We need an automatic inspection machine for finished 200 mm wafers. Our customers run chip test floors and still check by eye under manual microscopes. The machine should take wafers out of an open cassette, find the notch and read the code. Then it looks at every die for defects and bad probe marks down to about 10 µm, measures bump height, inks the bad dies and puts the wafer in a second cassette. It should do 30 wafers an hour and change between at least three magnifications by itself. Plan on 60 machines a year.

Wafers are 0.725 mm thick and may only be touched on the back. Cassettes are the H-bar type, 25 slots at 6.35 mm pitch. Operators load from the front at 900 to 1,100 mm above the floor, and want at least 400 mm of clear height when a door is open. Aisles are tight, so an opening door may take no more than 200 mm in front of the machine, and less than 60 N to move. It stands in a clean room on a raised floor that shakes. That mustn't blur the picture, and the wafers need filtered air around them the whole time.

The bay is 2.4 m wide and 1.6 m deep. The machine gets rolled in through a doorway 2 m high and 1.6 m wide, may weigh 1,300 kg at most, and gets bolted down because of earthquakes. The site gives us 230 V single phase at 16 A, air at 6 bar and house vacuum at -70 kPa, both on G1/4. Opening a door has to stop the drives, there must be a stop button front and rear, and nothing may drop when the power goes.

The designer's answer:

**What 30 wafers an hour and 10 µm ask for**

A wafer gets 3600 / 30 = 120 s, handling included. The tube lens is f 90. I take the 5x objective as rated for a 200 mm tube lens, so it gives 5 × 90 / 200 = 2.25x. The lit image is 16 across, which holds a square of 11.3, or 5 mm on the wafer. Four megapixels put about 2,000 pixels across that: 2.5 µm each, four to a 10 µm defect.

One wafer is then 31,400 / 25 = about 1,260 frames. Stopping for each, even at 0.1 s, takes 126 s. So the stage sweeps and a 60 Hz xenon lamp freezes the picture: 60 × 5 = 300 mm/s, about 40 rows of 0.7 s. Each microsecond of flash smears 0.3 µm.

**Main choices**

| Question | Chosen | Rejected, and why |
|---|---|---|
| What floats | Granite, stage and microscope, about 520 kg (estimate) on four isolators of 270 kg | The whole machine: about 1,130 kg against 4 × 270 = 1,080, and robot and operator would shake the optics |
| What moves in a scan | The wafer, on crossed slides | The microscope: it would drag light guide, camera cable and turret to and fro above the wafer |
| Microscope's support | Iron cantilever from the left | A portal: its right leg would stand in the wafer's way to the handler |
| Loading the stage | Blade sinks into a slot in the chuck | Lift pins: a second actuator inside the rotary axis |
| Doors | Rise parallel on four arms | Side hinges: the handler door is 792 wide and would swing that far into the aisle |

**A stiff loop on the stone**

The granite is 1170 × 760 × 151, about 132 dm³ × 2.8 = 370 kg. Bridge and X slide stand on the stone itself, the slide on a bonded granite riser. The aluminium table only lies round them; one bolt clamps it, and it can grow under six flanged spacers.

The X base is iron. Over its 600 mm of fixings, aluminium would outgrow granite by about 10 µm per kelvin, iron by about 2.

**Slides that sweep and stop**

The four screw-driven axes share one pattern: 100 W servo, 12 mm ball screw, two size 9 rails. X and Y have a 10 mm lead, so 3000 rpm gives 500 mm/s, and 0.32 N m gives 2π × 0.32 × 0.9 / 0.01 = 180 N. At 1 g the stage stops from full speed in 0.5² / (2 × 9.81) = 12.7 mm; the limit sensors switch 14 before the buffers. The 1.3 left over gives sensor and drive 2.6 ms to respond, still to be measured.

X travels 584 and Y 484, enough to bring every point of the wafer under objective, height pen and ink needle, and the chuck to the robot: between the limit signals X needs 1150 - 609 = 541 of 556, Y 698 - 468 = 230 of 456. Focus and robot lift have leads of 2 and 4, and braked motors.

**Passing a wafer on without touching its face**

The blade is 2.28 thick. Between two wafers in the cassette there is 6.35 - 0.725 = 5.6. In the chuck's slot, 60 × 8, it has 2.9 above and below and 4 at each side, while the granite can float only 2 each way. Three sensors must see the stone level before a hand-over. Silicon spanning 60 mm sags under 1 µm by its own weight.

The robot lifts, turns and reaches. One actuator drives the reach, and steel-cord belts of 64:32 and 40:80 teeth keep the blade radial, so no motor rides on the arm. A lift of 230 covers the cassette's 24 × 6.35 = 152.

**Clean air and heat**

Two H14 units of 460 m³/h blow down through 535 square openings: 920 / 3600 / 0.572 = 0.45 m/s. The flash lamp sits in the frame's base, away from the stone, and feeds a light guide. Floor and lid close the electrics off from the wafer's space, and a bright shield stands between computer and granite.

**Pieces, and how 60 a year are made**

At this volume I avoid dedicated press tools for the covers. Folded parts get plain bends, milled parts few set-ups.

| Pieces | Material | Process, and what it asks |
|---|---|---|
| Frame | S235 box section | Sawn and welded; tapped walls 3 to 6 thick |
| Skirts, panels, roofs | DC01, 1.52 | Laser, folded, powder coated; bare rings under screws for earthing |
| Hood, door skins | 5052, 1.9 | Laser, folded, crown rolled; flat plates welded in |
| Granite, riser | Granite | Sawn, lapped; threads in glued 303 inserts |
| Bridge | GJL-300 | Cast in a full mould, 12 walls; pads stand 3 proud for milling |
| X base | GJL-300 | Milled, nickel plated |
| Other slide bases, saddles, arm links | 6061 | Milled, mostly anodised |
| Chuck | 6061 | Milled, lapped |
| Turret; its index plate | Brass; 440C | Turned, hobbed, five-axis ports; hardened, ground |
| Blade | 304 | Laser, milled, carbon coated |
| Windows, button guards | Acrylic | Laser; guards bent hot |

Bought: motors, screws, rails, bearings, belts, isolators, optics, camera, lamp, filters, drives, computer, gas springs and safety parts.

**Building it from the stone outward**

1. Weld and coat the frame; fit feet, castors, isolators, computer shelf and heat shield.
2. Bring the granite in through the open left end; add table and computer.
3. Bond the riser and build the X slide. Set the bridge with its microscope and inker, then add the Y slide, rotary axis and chuck.
4. Fit the deck, lower the finished robot through it, and add prealigner, code reader and cassette plates.
5. Fit the wired electrics plates and troughs; lay the harnesses.
6. Close with bands, hood, doors, roof, filters and panels.

**Check against the brief**

| Target | Verdict |
|---|---|
| Bay 2.4 × 1.6 m; doorway 2 × 1.6 m | Met: 2148 × 1366 over fasteners and stop buttons, 1752 high, with all doors shut; missed while the rear service door swings, about 1670 deep, so it needs the room behind the bay that I ask for below |
| 1,300 kg | To be weighed: 1,000 budgeted, about 1,130 estimated |
| Rolled in, bolted down | Six castors, 6.3 off the floor once it stands on its feet; four M12 anchor points, whose brackets reach the floor and so go on after rolling; strength to be tested with the site's anchors |
| Loading height; cassettes | Met: plates at 1000, within 900 to 1,100, with a groove for the H-bar |
| 400 clear under a door | Met: the door rises about 440, to 1422, so 422 above the cassette plates |
| 200 of aisle | Met: the handle swings out to 124 |
| Under 60 N | To be tested; two 140 N gas springs a door |
| Three magnifications | Met: five ports, three objectives |
| 30 an hour; 10 µm; bump height; notch, code and inking | To be tested |
| Wafers touched on the back only | Met: blade, both chucks and the three pins work from below |
| Vibration, particles | To be tested on site; the cassettes stand in front of the filter openings, so unless smoke shows clean air reaching their wafers, the filters need an air guide |
| 16 A | Met: 1800 / 230 = 7.8 A |
| Air and vacuum | Met: two G1/4 unions at the rear |
| Doors, stop buttons | Missed for the two air cylinders, which keep their supply. Three door switches and both buttons drop two contactors, which cut the servo drives; the contactors don't reach the 4 W turret motor, so its 24 V runs through a contact of the safety relay. Before release, each cylinder needs a spring-applied lock that the same relay releases; which lock suits a bore of 12, and where it finds room, has still to be worked out, and the model has no locks yet |
| Nothing drops | Missed for the inker's slide and the prealigner's pins, which are held by air alone; focus and robot lift have brakes, still to be tested, and gas springs hold the doors. Not shown for a wafer on the blade: its vacuum valve must be of a type that stays open without current. The locks on the two cylinders must hold both at any height, to be tested with power and air cut |

Weak spots I accept, except the first, which is open:

- The long stage buffer takes an estimated 2.4 J against 2.2 at full speed, too close without a measured rating. The short one, as wide but 12 high, would take about 2.4 × 12 / 20 = 1.4, and must give way to a wider one.
- One levelling valve serves both right isolators, so the left pair alone corrects a tilt from front to rear.
- The rails are screwed at every hole, so they must be bought with holes placed to about 0.3.
- A wafer bends the blade by an estimated 0.5; jack screws take out the slope, not the spring.
- The wafer sensor's wires are potted in the arm's shafts, so a broken one means taking the arm apart.

Can you keep at least 470 mm free behind the bay? The service door swings 70 past it, and whoever works at the open electrics needs about 700 behind the machine.

design.py (build123d, millimetres) builds the pieces and their assembly, and ends with product, the parts list, where each made piece names the folder of its shop programs. Its other words: bodies: what moves as one, the first standing still; joins: how the copies of a body hold; joints: a tree, each at 0 in the pose drawn; after: joints that move first; holds_by: the pair that keeps a setting, or hand, or load; stops: copies that meet at the end of a range; loops: pins that close a linkage; couples: gears, screws, belts and cables; followers: pushed along until they touch; order: each copy with the way it comes from, and how far; show: about six seconds of the product at work; planet: wheels on a carrier; yearly: how many are made in a year; spec: the ratings, loads, sizes and flows of such a product; turn: leaves its place by turning; drives: what moves each axis; tools: tool points with their payload; unit: two parts of one bought reducer or screw; harnesses: wires and cables with their ends, holds and runs, cut to length. Part 1 of 12:

FILE: design.py
"""Automatic optical inspection machine for 200 mm wafers: cabinet, scanner and wafer handler.

x runs from the left end to the right, y from the band's front face to the rear, z up from the floor.
"""
import math
from collections import namedtuple

from build123d import *


def grid(us, vs):
    return [(u, v) for u in us for v in vs]


def pair(half, middle=0):
    return (middle - half, middle + half)


def span(ends):
    return ends[1] - ends[0]


def about(centre, points):
    return [(centre[0] + u, centre[1] + v) for u, v in points]


def circle_of(radius, count, start=0):
    return [polar(radius, start + 360 * k / count) for k in range(count)]


def row_of(pitch, count):
    return [pitch * (k - (count - 1) / 2) for k in range(count)]


# ---- Stock and screws ----
SHEET, SKIN, STRIP = 1.52, 1.9, 3.42
PLATE_5, PLATE_6, PLATE_8, PLATE_10, PLATE_13, PLATE_25 = 4.76, 6.35, 7.94, 9.53, 12.7, 25.4
CLEAR = {2: 2.4, 3: 3.4, 4: 4.5, 5: 5.5, 6: 6.6, 8: 9, 12: 13.5}
PITCH = {2: 0.4, 3: 0.5, 4: 0.7, 5: 0.8, 6: 1, 8: 1.25, 12: 1.75, 16: 2}
HEAD = {2: 3.8, 3: 5.5, 4: 7, 5: 8.5, 6: 10, 8: 13}
SOCKET = {2: 1.5, 3: 2.5, 4: 3, 5: 4, 6: 5, 8: 6}
SUNK_HEAD, BUTTON_HEAD = 2.24, 1.9  # heads across, in thread diameters
PLAY = 0.1  # on the diameter, between the fixed and the turning part of a bought unit
TIGHT, SNUG, RING_FIT = 0.03, 0.02, 0.01  # interference of a press fit, of a dowel and of a thin bearing ring
EDGE = 0.5  # chamfer on turned edges
NIP = 0.3  # a seat is so much shallower for each bearing in it, so that the clamp bears on the narrowest rings of ISO 492
BUFFER_D, BUFFER_H = 10, 12
RIGHT, LEFT, BACK, FRONT, UP, DOWN = (1, 0, 0), (-1, 0, 0), (0, 1, 0), (0, -1, 0), (0, 0, 1), (0, 0, -1)
CENTRE = ((0, 0),)
CUT = Mode.SUBTRACT

# ---- Cabinet ----
WIDTH, DEPTH, HEIGHT = 2130, 1280, 1570
SKIRT_Z, BAND_Z0, BAND_Z1 = 178, 830, 980
END = 58  # what the side bands and end covers take of the width
HOOD_SEAM, DOOR_SEAM = 659, 1278
SEAM = 2  # gap between covers
SLOPE = 16  # of doors, hood and end covers, from upright
LEAN = math.tan(math.radians(SLOPE))

# ---- Frame: tube centre lines and levels, mostly
TUBE, TUBE_WALL, TALL_TUBE, LIGHT, LIGHT_WALL = 40, 3, 80, 25, 2
TAPPED_WALL, DECK_BEAM_WALL = 5, 6  # a wall that is tapped is as thick as its screws
HALF = TUBE / 2
FRAME_X, FRAME_Y = (52, WIDTH - 52), (62, DEPTH - 42)
FRAME_LENGTH, FRAME_SPAN = FRAME_X[1] - FRAME_X[0] + TUBE, FRAME_Y[1] - FRAME_Y[0] - TUBE
FRAME_X0, SPAN_Y0 = FRAME_X[0] - HALF, FRAME_Y[0] + HALF
BASE_Z0, MID_Z0 = SKIRT_Z - 4, 750
BASE_Z1, MID_Z1, WAIST_Z1, TOP_Z1 = BASE_Z0 + TALL_TUBE, MID_Z0 + TUBE, BAND_Z1 - SHEET, HEIGHT - SHEET
WAIST_Z0, TOP_Z0 = WAIST_Z1 - TUBE, TOP_Z1 - LIGHT
BAY_X = (690, 1285)  # posts beside the computer bay
STAND_X, STAND_Y = (260, 1305), (270, 830)  # under the isolators
SHELF_POST_X, SERVICE_POST_X, REAR_POST_X, WIDE_POST_X = BAY_X[0] + STAND_X[1] - BAY_X[1], 465, 841, 1275
RAKER_X = (55.5, 622, DOOR_SEAM, WIDTH - 55.5)  # sloping posts, which carry hood and doors
RAKER_Y = 305  # their middle at the waist
SILL_L, SILL_FOOT = RAKER_Y + HALF - SPAN_Y0, 36
RAKER_BUSH_D, WELD_CHAMFER = 12, 2  # welded through the outer rakers, and tapped for the end covers' front fasteners
SIDE_POST_Y = sum(FRAME_Y) / 2
TOP_Y = (350, FRAME_Y[1])
DECK_BEAM_X, DECK_Z0 = (1302, FRAME_X[1] - HALF), MID_Z1 + TUBE
DECK_SCREW_SHIFT, DECK_SCREW_Y = 24, (198, 650, 1102)
SHELF_Z, SHELF_SCREWS = 448, (36, 500)
STAND_PAD, ISOLATOR_D, ISOLATOR_H, ISOLATOR_HOLES, GRANITE_Z0 = 110, 96, 87, grid(pair(44), pair(44)), 660
STAND_Z1 = GRANITE_Z0 - ISOLATOR_H - PLATE_13
FOOT_X, FOOT_PAD, FOOT_STUD = (205, 1370, 1925), 60, 150
CASTOR_X, CASTOR_Y, CASTOR_H, CASTOR_HOLES = (330, 1050, 1800), (FRAME_Y[0] + 52, FRAME_Y[1] - 52), 155, grid(pair(40), (-22, 38))
ANCHOR_W, ANCHOR_H, ANCHOR_REACH, ANCHOR_BEND, ANCHOR_SCREWS = 70, BASE_Z0 - PLATE_13, 100, 15, (20, 50)  # one at each corner, for 0.63 g
FRONT_BAND_SCREWS, SIDE_BAND_SCREWS, SIDE_BAND_SCREW_X = (130, 560, 1210, 1330, 2010), (400, 1150), 44
ROOF_SCREWS = (90, 560, 1260, 1320, 1700, 2040)
GRIP = 43  # from a panel's face to the keeper that its captive screws enter
KEEPER_W, KEEPER_REACH, LOCK_HOLE = 32, 45, 12.5
LOW_LOCK_Z, HIGH_LOCK_Z = MID_Z0 - KEEPER_REACH, TOP_Z0 - KEEPER_REACH
HOOK_Y = 10  # a hook's tooth behind the panel's face
RIB_SCREWS_Z = (1060, 1380)
VENT_D, VENT_AT = 3, 30  # lets the air out of a tube that is welded shut
PAD_TONGUE, PILLAR_Y, PILLAR_D, PILLAR_BORE, FLOAT, STOP_BOLT_L = 135, 74, 30, 16, 2, 120  # the granite floats 2 each way between its stops
LEVELLER_Y, LEVELLER_W, LEVELLER_HOLES, LEVER_PIVOT, AIR_PORTS_Z, PORT_L = 114, 30, grid(pair(9), [0]), (-9, 65.5), (20, 42), 8
FLOAT_SENSOR, FLOAT_SENSOR_SIZE, FLOAT_SENSOR_HOLES = (-30, 84), (20, 36, 44), grid([0], pair(11))  # on three stand pads, looking up at the granite

# ---- Computer bay ----
BAY_MID, BAY_W, BAY_Z = sum(BAY_X) / 2, 504, (452, 615)
SHELF_W, SHELF_Y, SHELF_TOP = 550, (4, 890), SHELF_Z + STRIP
BAY_WALL_L, BAY_WALL_H, BAY_WALL_SCREWS = 780, 152, pair(290)
BAY_GUIDE_L, BAY_GUIDE_WEB, BAY_GUIDE_Z, BAY_GUIDE_SCREWS = 750, 8, 88, pair(250)
COMPUTER, COMPUTER_Y, COMPUTER_FEET = (430, 480, 177), 400, grid(pair(190), (40, 380))  # four rack units high
SHIELD_W, SHIELD_H, SHIELD_FOOT, SHIELD_Y, SHIELD_NOTCH = 446, 188, 15, (385, 950), (800, 40)  # over the computer
SHIELD_SCREWS = grid(pair(SHIELD_W / 2 + 9), (420, 760))

# ---- Granite, table and bridge ----
GRANITE_X, GRANITE_Y, GRANITE_Z1, GRANITE_STEP_Z = (190, 1360), (170, 930), 811, 780  # it passes under the deck's beam
TABLE_X, TABLE_Y, TABLE_T, TABLE_GAP = (GRANITE_X[0], 1245), (130, 950), 19, 3  # it lies round bridge and riser, which stand on the stone
TABLE_Z = GRANITE_Z1 + TABLE_T
EYE_THREAD, EYE_DEPTH, EYE_INSET = 8, 20, 150  # for hoist rings in the edges of table and deck
TABLE_FIXED, TABLE_SLIDING = [(470, 217)], [(1200, 217), (1180, 770), (1180, 860), (913, 895), (470, 850), (230, 217)]  # one bolt clamps it, and it grows freely under the others
TABLE_BOLTS = TABLE_FIXED + TABLE_SLIDING
TABLE_SPACER, SPACER_FLANGE, TABLE_SLIP = (8.5, 12, TABLE_T + 1.2), (18, 2), 0.5  # a spacer stands on its insert, with its flange 0.2 off the table
TABLE_JACK, JACK_L = (1093, 240), 35  # M12, locked by a flange nut; it lifts the table off the lapped granite
FLANGE_NUT = (12, 18, 12, 26, 1.8)  # DIN 6923: thread, flats, height, flange and its edge
INSERTS, GLUE = {4: (10, 18), 8: (16, 25), 12: (22, 30)}, 0.2  # by thread: across and long
INSERT_GROOVES, INSERT_KEY = ((5, 8), (13, 16)), 1
LIFTING_INSERTS = grid((400, 1100), [740])  # in the granite's front and rear faces, for swivel hoist rings
BRIDGE_X, BRIDGE_Y, BRIDGE_Z, BRIDGE_WALL = (215, 415, 850), (690, 820), (1090, 1330), 12
BRIDGE_FOOT, BRIDGE_FOOT_T, BRIDGE_BOLTS = (200, 430, 650, 860), 25, grid((235, 395), (668, 842))
CAST_PAD, CAST_R, BRIDGE_RIBS, BRIDGE_CORES = 3, 6, (485, 657), [(315, 970), (345, 1210), (570, 1210), (750, 1210)]
FLASH, FLASH_SIZE, FLASH_FEET = ((FRAME_X[0] + STAND_X[0]) / 2, 470), (170, 240, 110), grid(pair(95), pair(100))  # on the frame, in the air that leaves under the skirts
FLASH_Z, LAMP_RAIL_L = BASE_Z1 + PLATE_8, 230

# ---- Ball screw slides: x along from the motor's face, y across
X_STAGE, Y_STAGE_Y, PARK = (450, 585), 1057, (1150, 850)  # the motors' faces, and the chuck's middle
STAGE_W, STAGE_FLOOR, STAGE_WALL, STAGE_WALL_Z, SCREW_Z = 84, 12, 8, 21, 29
SADDLE_L, SADDLE_W, SADDLE_Z, STAGE_H, CHANNEL_Z = 100, 92, 22, 54, 47
COVER_W, COVER_Z, COVER_T, COVER_X, COVER_SCREW_X, COVER_SCREW_Y = 68, 48, 3, 44, 54, 22
WING_Y, FIXING_Y = 40.5, 10
WING_HOLES = grid(pair(36), pair(WING_Y))
ON_WINGS = [(y, x) for x, y in WING_HOLES]
RAIL_Y, RAIL_X, RAIL_PITCH, RAIL_H = 23, 70, 20, 6.5  # miniature profile rail, size 9
CARRIAGES, CARRIAGE_HOLES, CARRIAGE_THREAD, SADDLE_SEAT_Z = grid(pair(28), pair(RAIL_Y)), grid(pair(8), pair(7.5)), 3, SADDLE_Z + 17.5
BALL_SCREW_D, NUT_D, NUT_FLANGE = 12, 24, 10
NUT_HOLES = [polar(16, angle) for angle in (0, 45, 135, 180)]
BLOCK_L, BLOCK_W, BLOCK_STEM, BLOCK_SCREWS, BEARING_X = 64, 66, 41, grid((12, 36), pair(27)), 50.5
FIXED_BEARING, FREE_BEARING = (10, 19, 5), (8, 16, 5)
RETAINER_W, RETAINER_H, RETAINER_HOLES, BEARING_NUT_L, SERVO_HOLES = 40, 30, grid(pair(15), [0]), 8, circle_of(23, 4, 45)
RETAINER_X = BEARING_X + 2 * FIXED_BEARING[2]  # let in flush, so that the ball nut's screws leave the long buffer its stroke
END_PLATE_T, END_PLATE_HOLES = 12, grid(pair(38), (5, 16))
STOP_AT, LONG_BUFFER_H = (27, 35), 20
DOWEL_D, DOWEL_L, DOWEL_HOLE, DOWELS = 3, 10, 7, [(23, WING_Y), (-23, -WING_Y)]
CLIP_GROOVE, CLIP_T, FREE_BEARING_X = 7.6, 0.8, 3  # DIN 471 for 8
SENSOR_D, SENSOR_PITCH, SENSOR_OUT, SENSOR_Z, SENSOR_IN = 5, 0.5, 14, 16.5, STAGE_WALL + 0.5  # its face stands 0.5 off the carriages
CARRIAGE_STEEL = 30  # a carriage's length between its plastic end caps
SCALE_W, SCALE_T, SCALE_Z, SCALED, HEAD_T, HEAD_SCREWS = 6, 0.3, 12, ("X", "Y"), 10, grid(pair(9), [30])
COUPLING_X, COUPLING_WINDOW_Z, STEM_POCKET_Z, DATUM_EDGE = 10, 37, 5, 1
# Side: that of the sensors; a scale lies on the other. Overrun: from a limit sensor's signal to the buffer, enough to brake from full speed at rated torque
Stage = namedtuple("Stage", "length lead saddle fixings motor_length stop_post side overrun")
STAGES = {
    "X": Stage(780, 10, PARK[0] - X_STAGE[0], (100, 300, 500, 700), 82, 0, 1, 14),
    "Y": Stage(780, 10, Y_STAGE_Y - PARK[1], pair(WING_Y, Y_STAGE_Y - X_STAGE[1]), 82, 100, -1, 14),
    "Focus": Stage(240, 2, 140, (90, 200), 118, 0, 1, 1),  # a wafer is in focus near mid stroke
    "Lift": Stage(426, 4, 164, (90, 240, 390), 118, 0, 1, 3),
}

# ---- Wafer stage ----
X_STAGE_Z = TABLE_Z + PLATE_6
RISER_X, RISER_W, RISER_H = (40, 765), 96, X_STAGE_Z - GRANITE_Z1  # along the X slide
Y_STAGE_Z, THETA_Z = X_STAGE_Z + STAGE_H, X_STAGE_Z + 2 * STAGE_H
CHUCK_D, CHUCK_T, CHUCK_Z, GROOVE_W, CHUCK_GROOVES = 210, 13, 983, 2, (50, 61, 72, 83, 94)  # for 200 mm wafers
WAFER_T = 0.725
SLOT_W, SLOT_DEPTH, SLOT_X, TONGUE = 60, 8, -20, (10, 40)  # the robot's blade clears it with the granite on any of its stops
HUB_D, HUB_TOP, CHUCK_SCREWS, CHUCK_SEAT = 96, CHUCK_Z - CHUCK_T - THETA_Z, circle_of(43.5, 3, 60), 7
THETA_BEARING, THETA_BEARING_Z, THETA_RING_Z, THETA_SWING = (60, 76, 8), 10, (8, 21), 5
THETA_TOP, THETA_CLAMP_T, THETA_CLAMP_SCREWS, HUB_SCREWS = THETA_BEARING_Z + THETA_BEARING[2], 2.66, circle_of(25, 3), circle_of(43.5, 3)
THETA_HEAD_X, THETA_HEAD_H, THETA_HEAD_SCREWS = -55, 14, grid([0], pair(9))
THETA_STOP, THETA_STOP_HOLE = polar(43.5, 210), 12  # a pin in this hole ends the swing a degree past its range
CORD, CORD_GROOVE, HUB_SEAL_R = 1.5, (2, 1.15), 4.5  # O-rings, and their groove's width and depth
THETA_STATOR, THETA_ROTOR, THETA_LEADS_X, VACUUM_HOLE_Y, BARB = (25, 40, 8), (17, 24, 8), -42, 38, (-10, 0, -5.5)
THETA_LEDGE, LEDGE_Y, STATOR_LEAD = (-88, 70), 60, (10, -9, 10)  # the lines out of the Y chain are tied along this ledge
TARGET, TARGET_SIZE, TARGET_SCREWS = (105, -92), (55, 40, 2.3), grid((10, 34), [-60])
Chain = namedtuple("Chain", "high wide radius lower upper")  # its section and bend, and the links in each run
CHAIN_PITCH, CHAIN_WALL = 20, 2.5
BRACKET_WALL, BRACKET_FOOT = 2, 7  # a chain's end bracket
TOOTH_L, TOOTH_W, TOOTH_H, TOOTH_HEAD = 14, 6, 6, (3, 10)  # at the moving end of a chain, for the tie that takes the pull, above the screws
X_CHAIN, X_CHAIN_Y, X_LOOP = Chain(22, 40, 48, 9, 17), 1035, 700
Y_CHAIN, Y_CHAIN_X, Y_LOOP = Chain(15, 28, 28, 13, 22), 1040, 405
X_CHAIN_Z, Y_CHAIN_Z = TABLE_Z + SHEET, THETA_Z + PLATE_6 - 2 * Y_CHAIN.radius
X_TRAY_X, X_TRAY_SCREWS = (400, 922), grid((470, 665, 860), [935])
Y_TRAY_X, Y_TRAY_Y, Y_TRAY_SCREWS = 1015, (265, 1060), grid((350, 570, 790, 1010), [Y_STAGE_Z + 15])
Y_TRAY_HOLE = (1079, 524)  # for the X head's lead

# ---- Microscope: x and y from the optical axis, z as in the machine ----
AXIS_X, AXIS_Y = 803, 570
OPTICS_Y, OPTICS_T, OPTICS_W, OPTICS_Z = BRIDGE_Y[0] - STAGE_H - AXIS_Y, 10, 170, (1105, 1250)
FOCUS_Z = BRIDGE_Z[1] - STAGES["Focus"].saddle
BODY_W, BODY_Y, BODY_STEP, BODY_TOP = 70, (-75, OPTICS_Y - OPTICS_T), (-32, 1170), 1215
BODY_SCREWS, LIGHT_PATH = grid(pair(25), (1130, 1200)), 24
CROSS_Z, MIRROR, CUBE, HOLDER_D, HOLDER_Y, HOLDER_SCREW_Y = 1154, 15, 20, 38, -16, 40  # the light's way across to the axis
COLLECTOR, FIELD_LENS, TUBE_LENS, LENS_SINK = (18, 2, 1.6), (18, 2, 1.1), (30, 6, 1.5), 3.5  # across, thickness at the rim, and bulge
# Koehler light: the fibre ends at the collector's focus (f 50), and the field lens (f 70) images it on the objective's pupil, and the field stop on the wafer
APERTURE_STOP, FIELD_STOP, FIELD_STOP_Z, STOP_T = 5.6, 9, 13, 0.46  # they fill 70% of an 11.2 pupil, and light an image 16 across
CROSS_BORE, TRAP_D, TRAP_Y = 17, 16, (18, 36)  # the light trap behind the cube
C_MOUNT_L, RELIEF = 4, (24.2, 1.3)
TUBE_D, TUBE_L, TUBE_SCREWS, C_MOUNT, C_MOUNT_PITCH = 44, 78, circle_of(27, 4, 45), 25.4, 0.794  # C-mount, 1-32 UN
TUBE_FLANGE, CAMERA_CLAMP = (48, 3), (62, 6)  # across and thick
LAMP_Y, LAMP_D, BAR_Z, BAR_H, BAR_L = -53, 26, 1228, 24, 155
LAMP_NECK, LAMP_NECKS, LAMP_BORE, FERRULE_D, FERRULE_IN, FERRULE_OUT = 22, ((16, 26), (30, 46)), (16, 14), 10, 9, 20
APERTURE_Z, APERTURE_T = BAR_Z - BODY_STEP[1] - FERRULE_IN - 0.2, 1  # like the field stop's, from the lamp tube's foot
LAMP_SCREW_TURN, STOP_SCREW_Z = 50, FIELD_STOP_Z - STOP_T - 1.6  # the screws of ferrule and field stop look to the front right
BAR_END_SCREWS, BAR_HOLE = ((-1, 9), (1, 17)), (-70, 12)  # tie points for the leads, by side and height; and a hole in its front
MONITOR_Z, MONITOR_T, MONITOR_HOLE, MONITOR_SCREWS = 1208, 8, 4, grid([19], (1156, 1170, 1194, 1208))
DRIVER_T, DRIVER_Z = 6, 1189
DRIVER_SCREWS, DRIVER_SOCKETS_Z = grid((14, 32), pair(13, DRIVER_Z)), pair(8, DRIVER_Z)
CHEEK_W, CHEEK_T, CHEEK_Z, CHEEK_Y = 38, 20, 1142, -62
CHEEK_SCREWS_Z, BAR_SCREWS = (1149, 1162), grid(pair((BODY_W + CHEEK_W) / 2), [CHEEK_Y])
PEN, PEN_D, PEN_Z, CLAMP_W = (-65, 28), 27, (1030, 1175), 38
PEN_CLAMP_Z, PEN_CLAMP_H, CLAMP_SLIT = 1124, 50, 2
RING_Z, RING_H, RING_SCREWS, RING_ARM_SCREWS = CHUCK_Z + 8, 14, grid(pair(21.5), [0]), grid(pair(9), [155])
RING_D, RING_BORE = 50, 35  # the objective enters it at the focus slide's lower end

# ---- Turret: z along its leaning axis, from the middle of the ports ----
TILT, PORTS, PORT_R, SHOULDER_Z = 15, 5, 35, 1096
PORT_D, PORT_PITCH, PARFOCAL = 26, 0.706, 95  # objective thread W26 x 1/36 to ISO 8038
OBJECTIVE_D, OBJECTIVE_L, GRIP_RING_D, GRIP_RING_Z = 32.2, 61, 34, (-22, -6)  # long working distance objectives, as sold
TURRET_D, TURRET_TOP, GEAR_W, TURRET_TEETH, PINION_TEETH = 106, 14, 6, 110, 18  # module 1
PINION_X, SHAFT_FLAT, BACKLASH = (TURRET_TEETH + PINION_TEETH) / 2, 1.5, 0.06
HOUSING_D, HOUSING_Z, HOUSING_SCREWS = 122, (7, TURRET_TOP + 1, 24), grid(pair(24), pair(15))
GEAR_MOTOR_HOLES, OBJECTIVE_PORTS = grid([0], pair(8.5)), (0, 1, 4)
DIMPLES, DIMPLE, BALL_D, HOUSING_CHAMFER = circle_of(50.5, PORTS, 180), (3, 1), 3.5, 1.5  # a dimple's mouth and pilot
BALL_Z = TURRET_TOP - DIMPLE[0] / 2 + BALL_D / math.sqrt(2)
INDEX_Z, INDEX_SCREWS, TURRET_BORE = TURRET_TOP - 2, circle_of(30, PORTS, 54), 17  # the hardened plate on which the detent runs
DUST_LIP, DUST_LIP_TOP, DUST_GAP = (45, 46), TURRET_TOP + 2.5, 0.6  # radii of the lip between the detent's track and the ports, and its gap in the housing's groove
PORT_SEAT, SEAT_STOCK = GRIP_RING_D + 1, 1  # each port is spot-faced out of the cone for its objective's shoulder
JOURNAL_END, TURRET_CAP, TURRET_CAP_BORE, LOBE_D, PINION_ROOM = 2 * NIP, (12.6, 3), 6.2, 28, 23
TRAY_SCREWS, TRAY_GAP, TRAY_GUTTER, TRAY_WELL = circle_of(59, 4, 45), 0.5, (109, 114, 4), (16, 1.5)  # gutter: inside, outside and floor; well: across and floor

# ---- Inker: from the middle of its plate's rear face ----
INKER_X, INKER_Y, INKER_Z, INKER_PLATE = 657, 520, 1135, (76, 94)
INKER_FOOT_SCREWS, INKER_SCREWS, INKER_WINDOW = grid(pair(28), pair(15)), grid(pair(10), pair(15)), (40, 74)
HANGER_SCREWS, RIM_SCREWS = grid(pair(10), pair(31)), grid(pair(27), pair(31))
PUMP_Z, PUMP_SCREWS = -114, grid(pair(14), [0])
CYLINDER_W, CYLINDER_L, ROD_OUT, ROD_THREAD, INKER_STROKE = 28, 35, 8, (3, 14), 25  # compact cylinder, bore 12
CYLINDER_SIDE_HOLES, CYLINDER_END_HOLES = grid([-9], (-10, -30)), [(-8, 8), (8, -8)]
INKER_ROD_Y = -PLATE_13 / 2 - CYLINDER_SIDE_HOLES[0][0]
HOLDER_H, CARTRIDGE_Y, CARTRIDGE_TIP = 70, AXIS_Y - INKER_Y - INKER_ROD_Y, CHUCK_Z + 1 + INKER_STROKE  # the needle stands abreast of the optical axis, so it reaches all that is scanned
HOLDER_FLANGE, HOLDER_SCREWS = (-21, 6), grid(pair(4), [-16])  # the flange's front and thickness
CARTRIDGE_COLLAR = INKER_Z - ROD_OUT - HOLDER_H - CARTRIDGE_TIP  # from the needle's tip to the face that seats under the holder

# ---- Deck and robot: x and y from the robot's axis
DECK_X, DECK_Y, DECK_Z = (1305, 2055), (90, 1215), DECK_Z0 + PLATE_25
DECK_SCREWS = grid((DECK_BEAM_X[0] + DECK_SCREW_SHIFT, DECK_BEAM_X[1] - DECK_SCREW_SHIFT), DECK_SCREW_Y)
GLAND_D, DECK_GLANDS = 32, ((1528, 1188), (1677, 902), (1800, 185))  # holes for the leads of reader, prealigner and cassette switches
ROBOT, FLANGE_D, FLANGE_BORE, FLANGE_CHAMFER, FLANGE_SCREWS = (1680, 650), 300, 80, 1, circle_of(141, 3, 60)
CAN_D, CAN_LAP, CAN_Z = 260, 2, 285
SPINE_Y, LIFT_Z = 106, 414
ROBOT_SOCKET, ROBOT_SOCKET_SIZE, ROBOT_SOCKET_HOLES, ROBOT_INSERT = (-35, -5), (43, 73, 24), grid(pair(16), pair(41.5)), (34, 64)  # heavy-duty housing, size 10 B
ROBOT_UNION, UNION_SEAT, HOOD_EXIT = (-72, -32), (20, PLATE_6), (21.5, 36)  # the seat: across, and what it leaves of the floor
BRACKET_OFF, BRACKET_TIE, BRACKET_FLARE, BRACKET_BACK, LOOP_Z = 3, 40, 6, 4, 500  # two brackets hold the loom on the robot's axis; its loop hangs from a tie rod
TIE_SLOT, TIE_SLOTS = (6, 3), pair(4.5)
TIE_RODS, TIE_ROD_D, TIE_STUD_L, TIE_STUD_IN = [polar(112, angle) for angle in (210, 330)], 16, 16, 6
SPINE_SCREWS, CARRIAGE_Z = grid((-28, 0, 28), [SPINE_Y + PLATE_13 / 2]), LIFT_Z + STAGES["Lift"].saddle
Actuator = namedtuple("Actuator", "d length thread case_holes output_d proud output_holes")
TURN_DRIVE = Actuator(80, 80, 4, circle_of(35, 4, 45), 60, 8, circle_of(22, 4))
REACH_DRIVE = Actuator(56, 70, 3, circle_of(20.75, 4, 45), 32, 14, circle_of(10.5, 4))
BRACKET_SCREWS = REACH_DRIVE.case_holes[2:]
TURN_DRIVE_Z = CARRIAGE_Z - SADDLE_L / 2
MAST_D, MAST_BORE, MAST_END, MAST_SCREWS = 78, 62, 10, circle_of(35.25, 6)
MAST_SEAT, FOOT_SPIGOT, CAP_SPIGOT = 64, 14, 2
CARRIAGE_T, LIFT_SHELF_T = 10, 12
LIFT_SHELF_SCREWS = grid((-36, 0, 36), [TURN_DRIVE_Z - LIFT_SHELF_T / 2])
MAST_Z = (TURN_DRIVE_Z + TURN_DRIVE.length + TURN_DRIVE.proud, 911)
LINK_L, SHOULDER_R, ELBOW_R, LINK_WALL = 180, 48, 34, 6
UPPER_LINK_Z, FOREARM_Z = (MAST_Z[1] - MAST_END + REACH_DRIVE.proud, 945), (951, 978)
ARM_BEARING, ARM_COLLAR = (15, 24, 5), 17.5  # 71802
NECK_GAP = 0.2  # under the elbow neck's pilot
NECK_FLANGE, NECK_PILOT, NECK_SCREW_R, NECK_SCREW_ANGLES, NECK_SCREW_SEAT, TIMING = (46, 6), 30, 19.5, (60, 180, 300), -7, 1.6  # slots let the neck turn half a tooth each way
ELBOW_SCREWS = [polar(NECK_SCREW_R, angle) for angle in NECK_SCREW_ANGLES]
# Near and far: the pulleys' teeth. Gap: the drill for their gaps. The steel cords hold the elbow with about 190 N m/rad, and the wrist with 340
Belt = namedtuple("Belt", "pitch wide teeth near far gap idler")
UPPER_BELT, FOREARM_BELT = Belt(3, 9, 171, 64, 32, 1.9, (90, -13)), Belt(2, 6, 244, 40, 80, 1.2, (60, -9.5))
BELT_T, PULLEY_HUB = 1.4, 3
PULLEY_TOP = -2 * ARM_BEARING[2] - PULLEY_HUB  # from a link's top
IDLER, IDLER_SHOULDER, ECCENTRIC = (10, 30, 9), (14.5, 0.5), 2  # 6200; turning its bush takes up or gives 1.1 of belt
PULLEY_FLANGE, PULLEY_SEAT, SEAT_PITCH, ARM_NUT_H, NUT_RECESS = 1, 12, 1, 3, (24, 3.5)
KEY, KEY_L, KEY_Z, KEY_FLOOR, KEY_ROOF = 3, 6, -15, 4.2, 7.4  # DIN 6885; floor and roof count from the axis
LINK_ROOF, LINK_BOSS, LINK_BOSS_X, LEAD_SLOT, HUB_SLOT_Z, LID_SEAM = 5, 12, LINK_L - 28, 7, -7, 0.2
ELBOW_STEM, ELBOW_FLANGE, ELBOW_PILOT, FOREARM_SCREWS, FOREARM_DOWEL = (14, 6), (24.5, 7.5), 2, circle_of(9, 4, 45), (-9, 0)  # stem and flange: across and long
CORNER_L, CORNER_W, CORNER_H, CORNER_Z, CORNER_WAY, CORNER_SEAT = 12, 6, 4.5, 2.6, 1.6, 2  # the block in which the vacuum turns into the upper link
SWIVEL_HEAD, SWIVEL_COLLAR, SWIVEL_TONGUE, SWIVEL_STEM = (14, 3.5), (6.6, 1.8), (6, 1.4), 10  # across and high
SWIVEL_BORE, SWIVEL_SEAL, SWIVEL_GROOVE, LEAD_IN = (5, 14), (3.5, 1), (6.5, 8), (0.3, 1)  # bore: across and deep; groove: up the stem; lead-in: wide and long
SHAFT_WAYS, TUBE_SOCKET, ELBOW_PORT_Z, PLUG = (2.5, 2), 4.5, -5.3, (3, 5)  # the vacuum's way up elbow and wrist; the port counts from the elbow flange's top
WIRE_WAY, WIRE_WAY_R, WRIST_WELL, ARM_PLUG = 3.2, 5, (14, 4), (55, 31, -7.5)  # the mapper's wires run up beside each bore
BLADE_Z, BLADE_T, BLADE_L, BLADE_W, BLADE_ROOT, FORK, WAFER_AT = 988, 2.28, 360, 52, 66, (18, 60), 345
WRIST_SCREWS, MAPPER_H, BLADE_BLOCK_SCREWS = circle_of(22, 4, 45), 25, grid([45], pair(16))
BLADE_PORT, BLADE_PADS, BLADE_FOIL, BLADE_TUBE = (45, 0), grid([WAFER_AT - 12], pair((BLADE_W + FORK[0]) / 4)), 0.3, 2.5
BLADE_HOLES = grid((74, 91), pair(10))
BLADE_JACKS = [*grid([23], pair(10)), (-21, 0)]  # set screws that level the blade against its four screws, with a wafer on it
BEARING_TO, FOLD_ANGLE, REACH = 147, 87, [-35, 60]  # where the blade points, each link's angle to that line, and the shoulder's swing from there

# ---- Cassette plates: y points away from the robot, from the wafers' middle. They take H-bar cassettes for 200 mm
STATION_R, STATIONS, NEST_Z, NEST_T, NEST_STEP = 400, (243, 292), 1000, 16, 3
NEST_POSTS, NEST_POST_D, NEST_SWITCHES = grid(pair(123), pair(63.5)), 25, [(-62, -56), (-70, 32), (-62, 114)]
NEST_TIES = (2, 8)  # the posts that the switches' leads are tied to
NEST_WASHER, NEST_SEAT = (6.4, 12, 1.6), (18, 8)  # ISO 7089 M6, and its counterbore
NEST_BUTTON_D, NEST_BUTTON_Z, NEST_WELL = 12, (1.5, 6), 5  # the cassette presses each button down into a well
CASSETTE_W = 209.5  # over the side walls of a 200 mm cassette: 203.5 between its slots' bottoms, and two walls of 3
NEST_SIDE = [(62, -81, 6), (88, -92, 3), (127, -92, 3), (138, -81, 3), (138, 76, 3), (81, 160, 3)]
NEST_TRACK = [(55, -65, 3), (76, -65, 2), (76, -71, 3), (CASSETTE_W / 2 + 0.25, -71, 3), (CASSETTE_W / 2 + 0.25, 95, 3), (62, 150, 3), (55, 150, 3)]
NEST_RIB, NEST_STOP, NEST_BEVEL = ((80, -40), (90, -58), 6), (72, 125, -81, -75), 1.5
H_BAR_GROOVES = ((-17, -9), (-4, 4), (22, 32))

# ---- Prealigner and reader: x and y from the chuck's axis, z as in the machine ----
ALIGNER, ALIGNER_X, ALIGNER_Y, ALIGNER_Z, ALIGNER_CHAMFER = (1694, 1058), (-220, 80), (-73, 87), 1025, 14
ALIGNER_FLOOR, ALIGNER_CEILING = DECK_Z + PLATE_25, ALIGNER_Z - PLATE_6
ALIGNER_MID = (sum(ALIGNER_X) / 2, sum(ALIGNER_Y) / 2)
ALIGNER_BOLTS, ALIGNER_END_SCREWS = about(ALIGNER_MID, grid(pair(105), pair(55))), about(ALIGNER_MID, grid(pair((span(ALIGNER_X) - PLATE_25) / 2), pair(50)))
ALIGNER_SIDE_INSET, ALIGNER_SIDE_Z = 20, (ALIGNER_FLOOR + 18, ALIGNER_CEILING - 18)
ALIGNER_FACE_SCREWS = about((ALIGNER_MID[0], 981), grid(row_of(109, 3), [0]))
SOCKETS, SOCKET_HOLES, VACUUM_PORT = [(-38, 924), (9, 924)], grid(pair(16.65), [0]), (-38, 957)  # D-sub, 15 poles
UNION_D = 12  # the vacuum's bulkhead union, M12 x 1
SPIN_CHUCK_D, SPIN_CHUCK_Z, STEPPER_HOLES = 54, 1036, grid(pair(15.5), pair(15.5))  # NEMA 17
LIFT_PINS, LIFT_PIN_D, LIFT_PIN_Z, PIN_STROKE = circle_of(38, 3, 30), 6, SPIN_CHUCK_Z - 2, 10
SPIDER_Z = ALIGNER_FLOOR + CYLINDER_L + PIN_STROKE + ROD_OUT
EDGE_SENSOR_Y, EDGE_SENSOR_SCREWS = 21, (-110, -60)
EDGE_LEAD, AIR_HOLE, VACUUM_CAP_D, VACUUM_CAP_H, STEPPER_L = (-85, EDGE_SENSOR_Y), (-60, 20), 54, 14, 40
READER_POST, READER_POST_W, READER_TOP, READER_POST_SCREWS = (-131, 130), 32, 1268, grid(pair(8), [0])
READER_Y, READER_PLATE_SCREWS = READER_POST[1] - READER_POST_W / 2 - PLATE_6, grid([READER_POST[0]], (1140, 1165))
CODE_CAMERA, CODE_CAMERA_Z, CODE_CAMERA_SCREWS = (74, 40), (1077, 1205), grid(pair(25), (1100, 1160))
SPOT_SENSOR, SPOT_SENSOR_Z, SPOT_ARM_Z, SPOT_ARM_H, SPOT_ARM_X = (-5, 17), (1083, 1176), 1138, 36, -54
READER_LOCKS, SPOT_ARM_LOCKS = grid(pair(7.5, -66), [1102]), grid([-30], pair(10, SPOT_ARM_H / 2))

# ---- Electrics behind the service door, and supplies behind the cable skirt
GEAR_PLATE_X, GEAR_PLATE_Y, GEAR_PLATE_Z, GEAR_PLATE_T = (FRAME_X[0] + HALF, SERVICE_POST_X - HALF), 1078, (830, 1530), STRIP
GEAR_PLATE_SCREWS_Z, ROW_L, ROW_SCREWS = (900, 1460), 330, pair(110)
CORD_GRIP_Z, CORD_GRIP_L, CORD_GRIP_H, CORD_GRIP_FOOT, CORD_GRIP_SCREWS = 837, 342, 14, 3, pair(165)
DIN_RAIL_Z, DUCT_Z, DRIVES_Z = (885, 1030, 1205), (950, 1110, 1305), 1425  # rails to EN 60715, 35 x 7.5
DRIVE_H, DRIVE_DEPTH, DRIVE_HOLES, SERVO_DRIVES_X, MULTI_DRIVE_X = 150, 130, grid([0], pair(82)), (-135, -80, -25, 30), 110
PLACES = (  # on the lowest rail, from the left: first the lines that leave by the left trough, then those of the rear one, and 230 V behind the neutral bar
    "PE bar", "power button", "front stop", "scanner door", "handler door", "inker", "X limits", "turret", "focus limits",
    "prealigner", "reader", "cassette 1", "cassette 2", "lift limits", "mapper", "trigger board", "valves", "vacuum switches", "air sensors", "Y limits",
    "N bar", "mains", "computer", "filters", "flash lamp", "0V bar",
)
BARS = [name for name in PLACES if name.endswith(" bar")]  # blocks with their poles bridged
LINES = [name for name in PLACES if name not in BARS]
CABINET_Y, CABINET_DROPS = (GEAR_PLATE_Y - GEAR_PLATE_T, DEPTH - 2.5), grid((GEAR_PLATE_X[0] + 40, GEAR_PLATE_X[1] - 40), [GEAR_PLATE_Y + 80])
TERMINAL_PITCH, POLE_PITCH, WIRE_Y = 12.5, 3.6, 18  # a block's poles stand one behind the other, about this depth
TERMINALS_X = row_of(TERMINAL_PITCH, len(PLACES))
HEADER_Y, SOCKET_ROWS, RISER_OUT = (20, 38), (72, 89, 106, 122), 11  # depths of the sockets under controller and drives; where the wires turn up a wall
DUCT_W, DUCT_DEPTH, DUCT_WALL = 40, 60, 1.5
DIN_UNITS = {  # width, height, depth; the rail, and the places on it
    "Terminal block": ((TERMINAL_PITCH - 0.1, 60, 45), 0, TERMINALS_X),
    "Ring driver": ((45, 90, 75), 1, [-133]),
    "Main breaker": ((36, 85, 70), 1, [-86]),
    "Branch breaker": ((17.5, 85, 70), 1, [-57, -39, -21]),
    "Line filter": ((45, 90, 75), 1, [13]),
    "Contactor": ((45, 80, 85), 1, [61, 108]),
    "Safety relay": ((22.5, 100, 115), 1, [145]),
    "Control supply": ((60, 125, 115), 2, [-135]),
    "Drive supply": ((60, 125, 115), 2, [-70]),
    "Controller": ((150, 100, 70), 2, [3.5 * TERMINAL_PITCH]),
    "Confocal unit": ((45, 100, 115), 2, [142]),
}
SUPPLY_PLATE_Z, SUPPLY_SCREWS_Z = (265, 560), (300, 525)
SUPPLY_Y = FRAME_Y[1] - HALF - GEAR_PLATE_T
MAINS_INLET, MAINS_INLET_HOLES, BULKHEADS = (1000, 330), grid(pair(21), [0]), grid((1080, 1135), [330])  # IEC 60320 C20; G1/4
MAIN_SWITCH, SWITCH_BODY, SWITCH_HOLES = (1010, 400), (44, 50), grid(pair(27), pair(27))  # worked and padlocked through the cable skirt's window
REGULATOR, VALVES, DISTRIBUTOR, SUPPLY_UNIT_HOLES = (1080, 465), (1180, 465), (1235, 345), grid([0], pair(25))
GAUGE_D = 27

VALVE_PITCH, VALVE_PORTS_Y, ISLAND_HEAD, SENSOR_PORTS = 17, (7, 18), (50, 72), row_of(16, 4)  # the head has a D-sub socket on top, and M8 inputs in front
DISTRIBUTOR_W, DISTRIBUTOR_H, DISTRIBUTOR_PORTS = 20, 70, (-24, -8, 8, 24)
BOARD, BOARD_SIZE, BOARD_T, BOARD_HOLES, STANDOFF_D, STANDOFF_L = (925, 460), (100, 80), 1.6, grid(pair(45), pair(35)), 4.2, 10
BOARD_TERMINALS = {"supply": (-31, 34), "X encoder": (-7, 34), "Y encoder": (24, 34), "link": (-28, -34), "flash": (14, -34), "camera": (31, -34)}
STUD_FLANGE, LUG_T = 0.8, 0.6  # the brass ring terminal lies between flange and nut
TABLE_EARTH, DECK_EARTH = (215, 915), (1420, 1198)
EARTH_STUD, INTERLOCK_STUD = (5, 12, 12), (4, 20, 5.5)  # thread, length and flange
TROUGH_W, TROUGH_H, TROUGH_LIP, TROUGH_Z = 100, 40, 12, 705
REAR_TROUGH_X, REAR_TROUGH_SCREWS, LEFT_TROUGH_Y, LEFT_TROUGH_SCREWS = (190, 1150), (240, 1100), (100, 1100), (150, 1050)
HANDLER_TROUGH_X, HANDLER_TROUGH_SCREWS = (REAR_TROUGH_X[1] + 1, 1880), (1200, 1830)  # it carries the rear one on
TROUGH_LANES, LANE_Z = [y - TROUGH_W / 2 for y in row_of(18, 5)], TROUGH_Z + 11  # from the low wall to the tall one
REAR_TIES, HANDLER_TIES, LEFT_TIES, STAGGER = (580, 780, 1030), (1220, 1410, 1600, 1780), (1000, 800, 600, 400, 200), 20  # the lanes' tie mounts, every second lane's set off
TROUGH_DROPS, GUIDE_DROP, DROP_D = {"mains": (890, 1150), "links": (980, 1168), "air": (1105, 1150), "robot": (1345, 1186)}, (140, 470), 50  # bushed holes in the floors
MOUNT_W, MOUNT_H = 19, 4  # a self-adhesive tie mount
BRIDGE_LANES, BRIDGE_BEND = (735, 785), 85  # motor and sensor cables in front; camera link, fibre and air behind
DOOR_TIE_X, DOOR_SLACK, FOCUS_SLACK = 135, 30, 20  # spare length at the service door's hinge, and to pull the focus motor's plugs

# ---- Open wiring ducts in the frame's right end: up both corner posts and along the base tie ----
FRAME_DUCT_L, FRAME_DUCT_W, FRAME_DUCT_DEPTH, FRAME_DUCT_SLOTS = 480, 25, 40, row_of(TERMINAL_PITCH, 38)
FRAME_DUCT_X = FRAME_X[1] - 3

# ---- Hood and doors ----
DOOR_Y, DOOR_BACK_Y, DOOR_Z0, KNEE_Z, CROWN = 25, 165, BAND_Z1 + 3, 1035, 80
DOOR_TOP, DOOR_GAP, DOOR_RETURN = HEIGHT - 2, 5, 22
HOOD_X = (END, HOOD_SEAM - DOOR_GAP / 2)
DOORS_X = ((HOOD_SEAM + DOOR_GAP / 2, DOOR_SEAM - DOOR_GAP / 2), (DOOR_SEAM + DOOR_GAP / 2, WIDTH - END))
WINDOW_MARGIN, WINDOW_RUN, PANE, PANE_LAP = 70, (42, 435), 4, 15  # the run is measured up the slope from the knee
HANDLE_L, HANDLE_D, HANDLE_OUT, HANDLE_BEND, HANDLE_HOLE, HANDLE_Z = 380, 13, 48, 24, 14, 1012
ARM_L, ARM_W, ARM_SHUT, DOOR_SWING = 350, 25, 43, 78  # shut, the arms point down and forward
ARM_INSET = 20  # from a door's side to its arms
ARM_SIDES = [(x + way * ARM_INSET, way) for door in DOORS_X for x, way in zip(door, (1, -1))]
PIVOT_Z, SPRING_Z = (1302, 1450), 1230
SPRING_AHEAD = 24  # of the raker: springs and arms lie nearly in line, so that a door's weight keeps it shut, and the springs keep it up, each with 14 N or more
STRUT_LUG_H, STRUT_LUG_LAP, STRUT_POST_D = 40, 6, 14  # the lug laps so far past the raker's middle
BOSS_D, PIN_D, PIN_STEP, PIN_PLAY = 22, 8, 8, 0.2  # arm, spacer and spring eye each take one step of a pin
PIN_END_PLAY = 0.5  # an arm cut from the thickest plate, 0.35 over, still turns
DOOR_BOSS, SHORT_BOSS, LONG_BOSS = ARM_INSET - PLATE_5, ARM_SIDES[2][0] - RAKER_X[2] - LIGHT / 2, ARM_SIDES[0][0] - RAKER_X[1] - LIGHT / 2
BOSS_THREAD, BOSS_DEPTH, PIN_SPACER_D = 6, 16, 14
SPRING_TUBE, SPRING_ROD = 212, 190
OPEN_RUN, OPEN_RISE = polar(1, DOOR_SWING - ARM_SHUT)
ARM_STOP_Y = RAKER_Y + (PIVOT_Z[1] - WAIST_Z1) * LEAN + (ARM_W / 2 - (TOP_Z0 - BUFFER_H - PIVOT_Z[1]) * OPEN_RUN) / OPEN_RISE + BUFFER_D / 2
INTERLOCK, INTERLOCK_HOLES, INTERLOCK_GAP = (36, 13, 26), grid(pair(11), [13]), 5  # coded switch and its magnet
INTERLOCK_Y, INTERLOCK_Z, SERVICE_INTERLOCK_X = 112, WAIST_Z1 - LIGHT / 2 + INTERLOCK_HOLES[0][1], 330
DOOR_SEAL = (8, 12)  # foam strip, which the doors' top edges squeeze by about a third

# ---- Panels ----
FOLD, BEND = 20, 2 * SHEET  # depth of a panel's flanges, and what a bend takes of its face
CHAMFER = 28  # at the cabinet's corners
SKIRT_Y, END_INSET, SKIRT_CHAMFER = 20, 5, 18  # the skirts stand back from the band
SKIRT_TOP = BAND_Z0 - SEAM
COLUMN_W, COLUMN_Z0, COLUMN_SEAM_Z = 638, 160, 685
KNOCKOUT_Z, KNOCKOUT_SLIT = 390, 1.6  # the bay can be cut out down to this slit
HEAD_LOCKS, COLUMN_LOCKS, COLUMN_LOCK_Z = 258, span(BAY_X) / 2 - HALF - KEEPER_REACH, 643
LEFT_SKIRT, RIGHT_SKIRT = (END + SEAM, BAY_MID - COLUMN_W / 2 - SEAM), (BAY_MID + COLUMN_W / 2 + SEAM, WIDTH - END - SEAM)
REAR_W, REAR_X0, REAR_Z = 810, CHAMFER + SEAM, (MID_Z0 + 4, HEIGHT - FOLD - SEAM)
REAR_SKIRT_X = (REAR_X0 + REAR_W / 2, WIDTH - REAR_X0 - REAR_W / 2)
REAR_PANEL_X = (REAR_SKIRT_X[1] - REAR_W - SEAM, REAR_SKIRT_X[1])
CABLE_SKIRT_W, CABLE_WINDOW_W, CABLE_WINDOW_Z = span(REAR_SKIRT_X) - REAR_W - 2 * SEAM, 230, (280, 540)
FRONT_LOCK_INSET, REAR_LOCK_INSET, HOOK_INSET = 60, 77, 42  # the hooks stand inboard of the fasteners
PULL_W, PULL_H, PULL_DEPTH, PULL_RIM = 132, 50, 25, 4
LOW_PULL_Z, HIGH_PULL_Z, END_PULL_Z = 657, 1416, 636
END_LOCKS, END_PULLS, COVER_LOCK_Y, COVER_PULL_Y = (192, 1072), (394, 867), 1113, 772
STIFFENER_X, STIFFENER_Z, SLOT_PITCH, SLOT_Z0, SLOT_COUNT = 220, (790, 1520), 78.5, 847, 9
BAND_TOP, BAND_UNDER = 72, FRAME_Y[0] - HALF - 0.5  # the front band's flanges; the lower one leads a blow on the stop button into the posts
WEB_L, WEB_Y, WEB_DEPTH, WEB_SLOT, WEB_PITCH, WEB_SLOTS = 1080, DEPTH / 2, 28.5, (110, 56), 150, 7  # stiffens a side band, and leads a push into the waist rail

# ---- Service panel and door, at the rear left ----
SERVICE_X = (REAR_X0, REAR_PANEL_X[0] - REAR_W / 2 - SEAM)
SERVICE_DOOR_X, SERVICE_DOOR_Z, SERVICE_SCREWS_Z = (104, 450), (962, 1492), (1064, 1389)
FAN_X, FAN_Z, FAN_HOLES = 358, (1078, 1169, 1287), grid(pair(35.75), pair(35.75))
VENT_X, VENT_PITCH, VENT_FIELDS = (176, 209, 242), 12, ((1010, 21), (1364, 7))  # each field: its lowest row, and how many
SERVICE_PULL, SERVICE_LOCK, REAR_STOP = (226, 1309), (425, 1226), (400, 890)
DOOR_STOPS_Z = (SERVICE_LOCK[1], *pair(222, sum(SERVICE_DOOR_Z) / 2))  # behind the latch and both free corners
RATING_PLATE, RATING_PLATE_T, PANEL_SPACER_D = (104, 905), 0.61, 12
LEAF_W, LEAF, KNUCKLE, KNUCKLE_L, LEAF_HOLE = 16, 0.8, 4, 7, 10
NUT_STRIP_W, NUT_STRIP_T = 12, 4  # flat bar behind the sheet, tapped for the screws of hinges and guard
SERVICE_HINGE_L, SERVICE_HINGE_HOLES = 480, (-210, -70, 70, 210)

# ---- Controls on the band ----
CONTROLLER, CONTROLLER_W, CONTROLLER_H, CONTROLLER_CASE = (181, 890), 182, 108, (150, 84)
CONTROLLER_HOLES, CONTROLLER_RIM = grid(pair(83), pair(30)), 3
KNOB, KNOB_D, KNOB_FLUTES, KNOB_TICKS, THUMBWHEELS = (56, 17), 30, 36, row_of(27, 11), grid((-70, -61, -44, -35, -26), [-31])
FLAP_W, FLAP_H, FLAP_DEPTH, FLAP_WALL, FLAP_TOP, FLAP_HINGE_L, FLAP_HINGE_HOLES = 224, 168, 32, 6, 8, 216, (-96, 0, 96)
POWER_BUTTON, FRONT_STOP, BUTTON_HOLE = (420, 897), (550, 900), 22.3  # IEC 60947 panel hole
GUARD_W, GUARD_OUT, GUARD = 58, 30, 4

# ---- Roof and filter box ----
ROOF_SEAM, ROOF_Y0 = REAR_PANEL_X[1] - REAR_W / 2 - SEAM / 2, 336
FILTER, FILTER_H, FILTER_OPENING = 575, 176, 535
FILTER_X, FILTER_Y = (972, 1680), 668
FILTER_SOCKETS, IEC_POLES, ROOF_GLAND = (150, 50), ((-2, -7), (-2, 7), (2, 0)), (1351, 900)  # inlet and outlet; the two units turn them to each other
FILTER_BEARERS = [FILTER_X[k] + side * (FILTER_OPENING + LIGHT) / 2 for k, side in ((0, -1), (1, -1), (1, 1))]  # ties under the filters' rims; the seam's tie takes the fourth
SEAM_TIE_W, SEAM_SCREWS = 50, about((0, sum(TOP_Y) / 2), grid(pair(12), row_of(200, 4)))  # both roofs are screwed to the tie under their seam
FILTER_HOLES, FILTER_CLEAR = grid(pair(200), pair(277)), CLEAR[6]  # a size up for M5, to take 1.6 of error between a filter's far corners
BOX_SCREWS = [point for x in FILTER_X for point in about((x, FILTER_Y), FILTER_HOLES[::3])]
GASKET_T, GASKET_HOLE, OPENING_R, FILTER_Z = 3, 6, 5, HEIGHT + 2  # foam, squeezed by a third
BOX_X, BOX_Y = (HOOD_SEAM - 20, WIDTH - END), (358, 978)  # depth and height


# ---- Features. Across "x" a point is (y, z), across "y" (x, z), across "z" (x, y) ----
def across(axis, start, end):
    """The sketch plane from which a feature runs between two coordinates along an axis."""
    low, high = sorted((start, end))
    return {"x": Plane.YZ.offset(low), "y": Plane.XZ.offset(-high), "z": Plane.XY.offset(low)}[axis]


def outline(points):
    """A face through corners (u, v), or (u, v, radius) where they are rounded."""
    spots, corners, edges = [Vector(p[0], p[1]) for p in points], [], []
    for k, (point, here) in enumerate(zip(points, spots)):
        back, on = (spots[k - 1] - here).normalized(), (spots[(k + 1) % len(spots)] - here).normalized()
        if len(point) > 2 and point[2]:
            half = math.acos(back.dot(on)) / 2
            leg, crown = point[2] / math.tan(half), point[2] / math.sin(half) - point[2]
            corners.append((here + back * leg, here + (back + on).normalized() * crown, here + on * leg))
        else:
            corners.append((here,))
    for before, corner in zip(corners[-1:] + corners, corners):
        if (corner[0] - before[-1]).length > 1e-6:
            edges.append(Edge.make_line(before[-1], corner[0]))
        if len(corner) > 1:
            edges.append(Edge.make_three_point_arc(*corner))
    return Face(Wire(edges))


def oblong(u0, u1, v0, v1, radius=0):
    return outline([(u0, v0, radius), (u1, v0, radius), (u1, v1, radius), (u0, v1, radius)])


def sheet_sides(points, thickness):
    """Both sides of a bent sheet. The metal lies left of the path; a third number is a bend's inside radius, else one thickness."""
    spots = [Vector(p[0], p[1]) for p in points]
    lefts = [Vector(a.Y - b.Y, b.X - a.X).normalized() for a, b in zip(spots, spots[1:])]
    near, far = [], []
    for point, here, before, after in zip(points, spots, lefts[:1] + lefts, lefts + lefts[-1:]):
        inside, turn = point[2] if len(point) > 2 else thickness, before.cross(after).Z
        radii = (0, 0) if abs(turn) < 1e-9 else (inside + thickness, inside) if turn > 0 else (inside, inside + thickness)
        there = here + (before + after) * (thickness / (1 + before.dot(after)))
        near.append((here.X, here.Y, radii[0]))
        far.append((there.X, there.Y, radii[1]))
    return near, far


def folded(points, thickness=SHEET):
    """The section of a bent sheet."""
    near, far = sheet_sides(points, thickness)
    return outline(near + far[::-1])


def prism(face, axis, start, end, mode=Mode.ADD):
    plane = across(axis, start, end)
    extrude(plane * face, abs(end - start), dir=plane.z_dir, mode=mode)


def block(x0, x1, y0, y1, z0, z1, mode=Mode.ADD):
    with Locations(((x0 + x1) / 2, (y0 + y1) / 2, (z0 + z1) / 2)):
        Box(abs(x1 - x0), abs(y1 - y0), abs(z1 - z0), mode=mode)


def rounds(d, axis, start, end, at=CENTRE, mode=Mode.ADD):
    with Locations(*[across(axis, start, end).location * Pos(*point) for point in at]):
        Cylinder(d / 2, abs(end - start), align=(Align.CENTER, Align.CENTER, Align.MIN), mode=mode)


def holes(d, axis, start, end, at=CENTRE):
    rounds(d, axis, start, end, at, CUT)


def counterbores(thread, axis, face, seat, end, at):
    holes(CLEAR[thread], axis, face, end, at)
    holes(HEAD[thread] + 1, axis, face, seat, at)


def countersinks(thread, axis, face, end, at):
    plane = across(axis, face, face)
    inward = Rot(0, 0, 0) if (end > face) != (axis == "y") else Rot(180, 0, 0)
    top, bottom = SUNK_HEAD * thread / 2, CLEAR[thread] / 2
    holes(CLEAR[thread], axis, face, end, at)
    with Locations(*[plane.location * Pos(*point) * inward for point in at]):
        Cone(top, bottom, top - bottom, align=(Align.CENTER, Align.CENTER, Align.MIN), mode=CUT)


def sunk_caps(thread, axis, face, end, at):
    """Counterbores that sink a cap screw's head just under the face."""
    counterbores(thread, axis, face, face + math.copysign(thread + 1, end - face), end, at)


def windows(face, axis, start, end, at):
    plane = across(axis, start, end)
    extrude(Sketch([plane * (Pos(*point) * face) for point in at]), abs(end - start), dir=plane.z_dir, mode=CUT)


def hexagon(flats, axis, start, end, mode=Mode.ADD):
    prism(outline(circle_of(flats / math.sqrt(3), 6)), axis, start, end, mode)


def turned(profile, mode=Mode.ADD):
    """Revolves corners (radius, z) about z."""
    revolve(Plane.XZ * outline(profile), Axis.Z, mode=mode)


def make_mirrored(piece):
    with BuildPart() as other_hand:
        add(piece)
        mirror(about=Plane.YZ, mode=Mode.REPLACE)
    return other_hand.part


# ---- Standard parts ----
def make_cap_screw(d, length):
    with BuildPart() as screw:
        turned([(0, -length), (0.4 * d, -length), (d / 2, 0.1 * d - length), (d / 2, 0), (HEAD[d] / 2, 0), (HEAD[d] / 2, 0.9 * d), (HEAD[d] / 2 - 0.1 * d, d), (0, d)])
        hexagon(SOCKET[d], "z", 0.45 * d, d, CUT)
    return screw.part
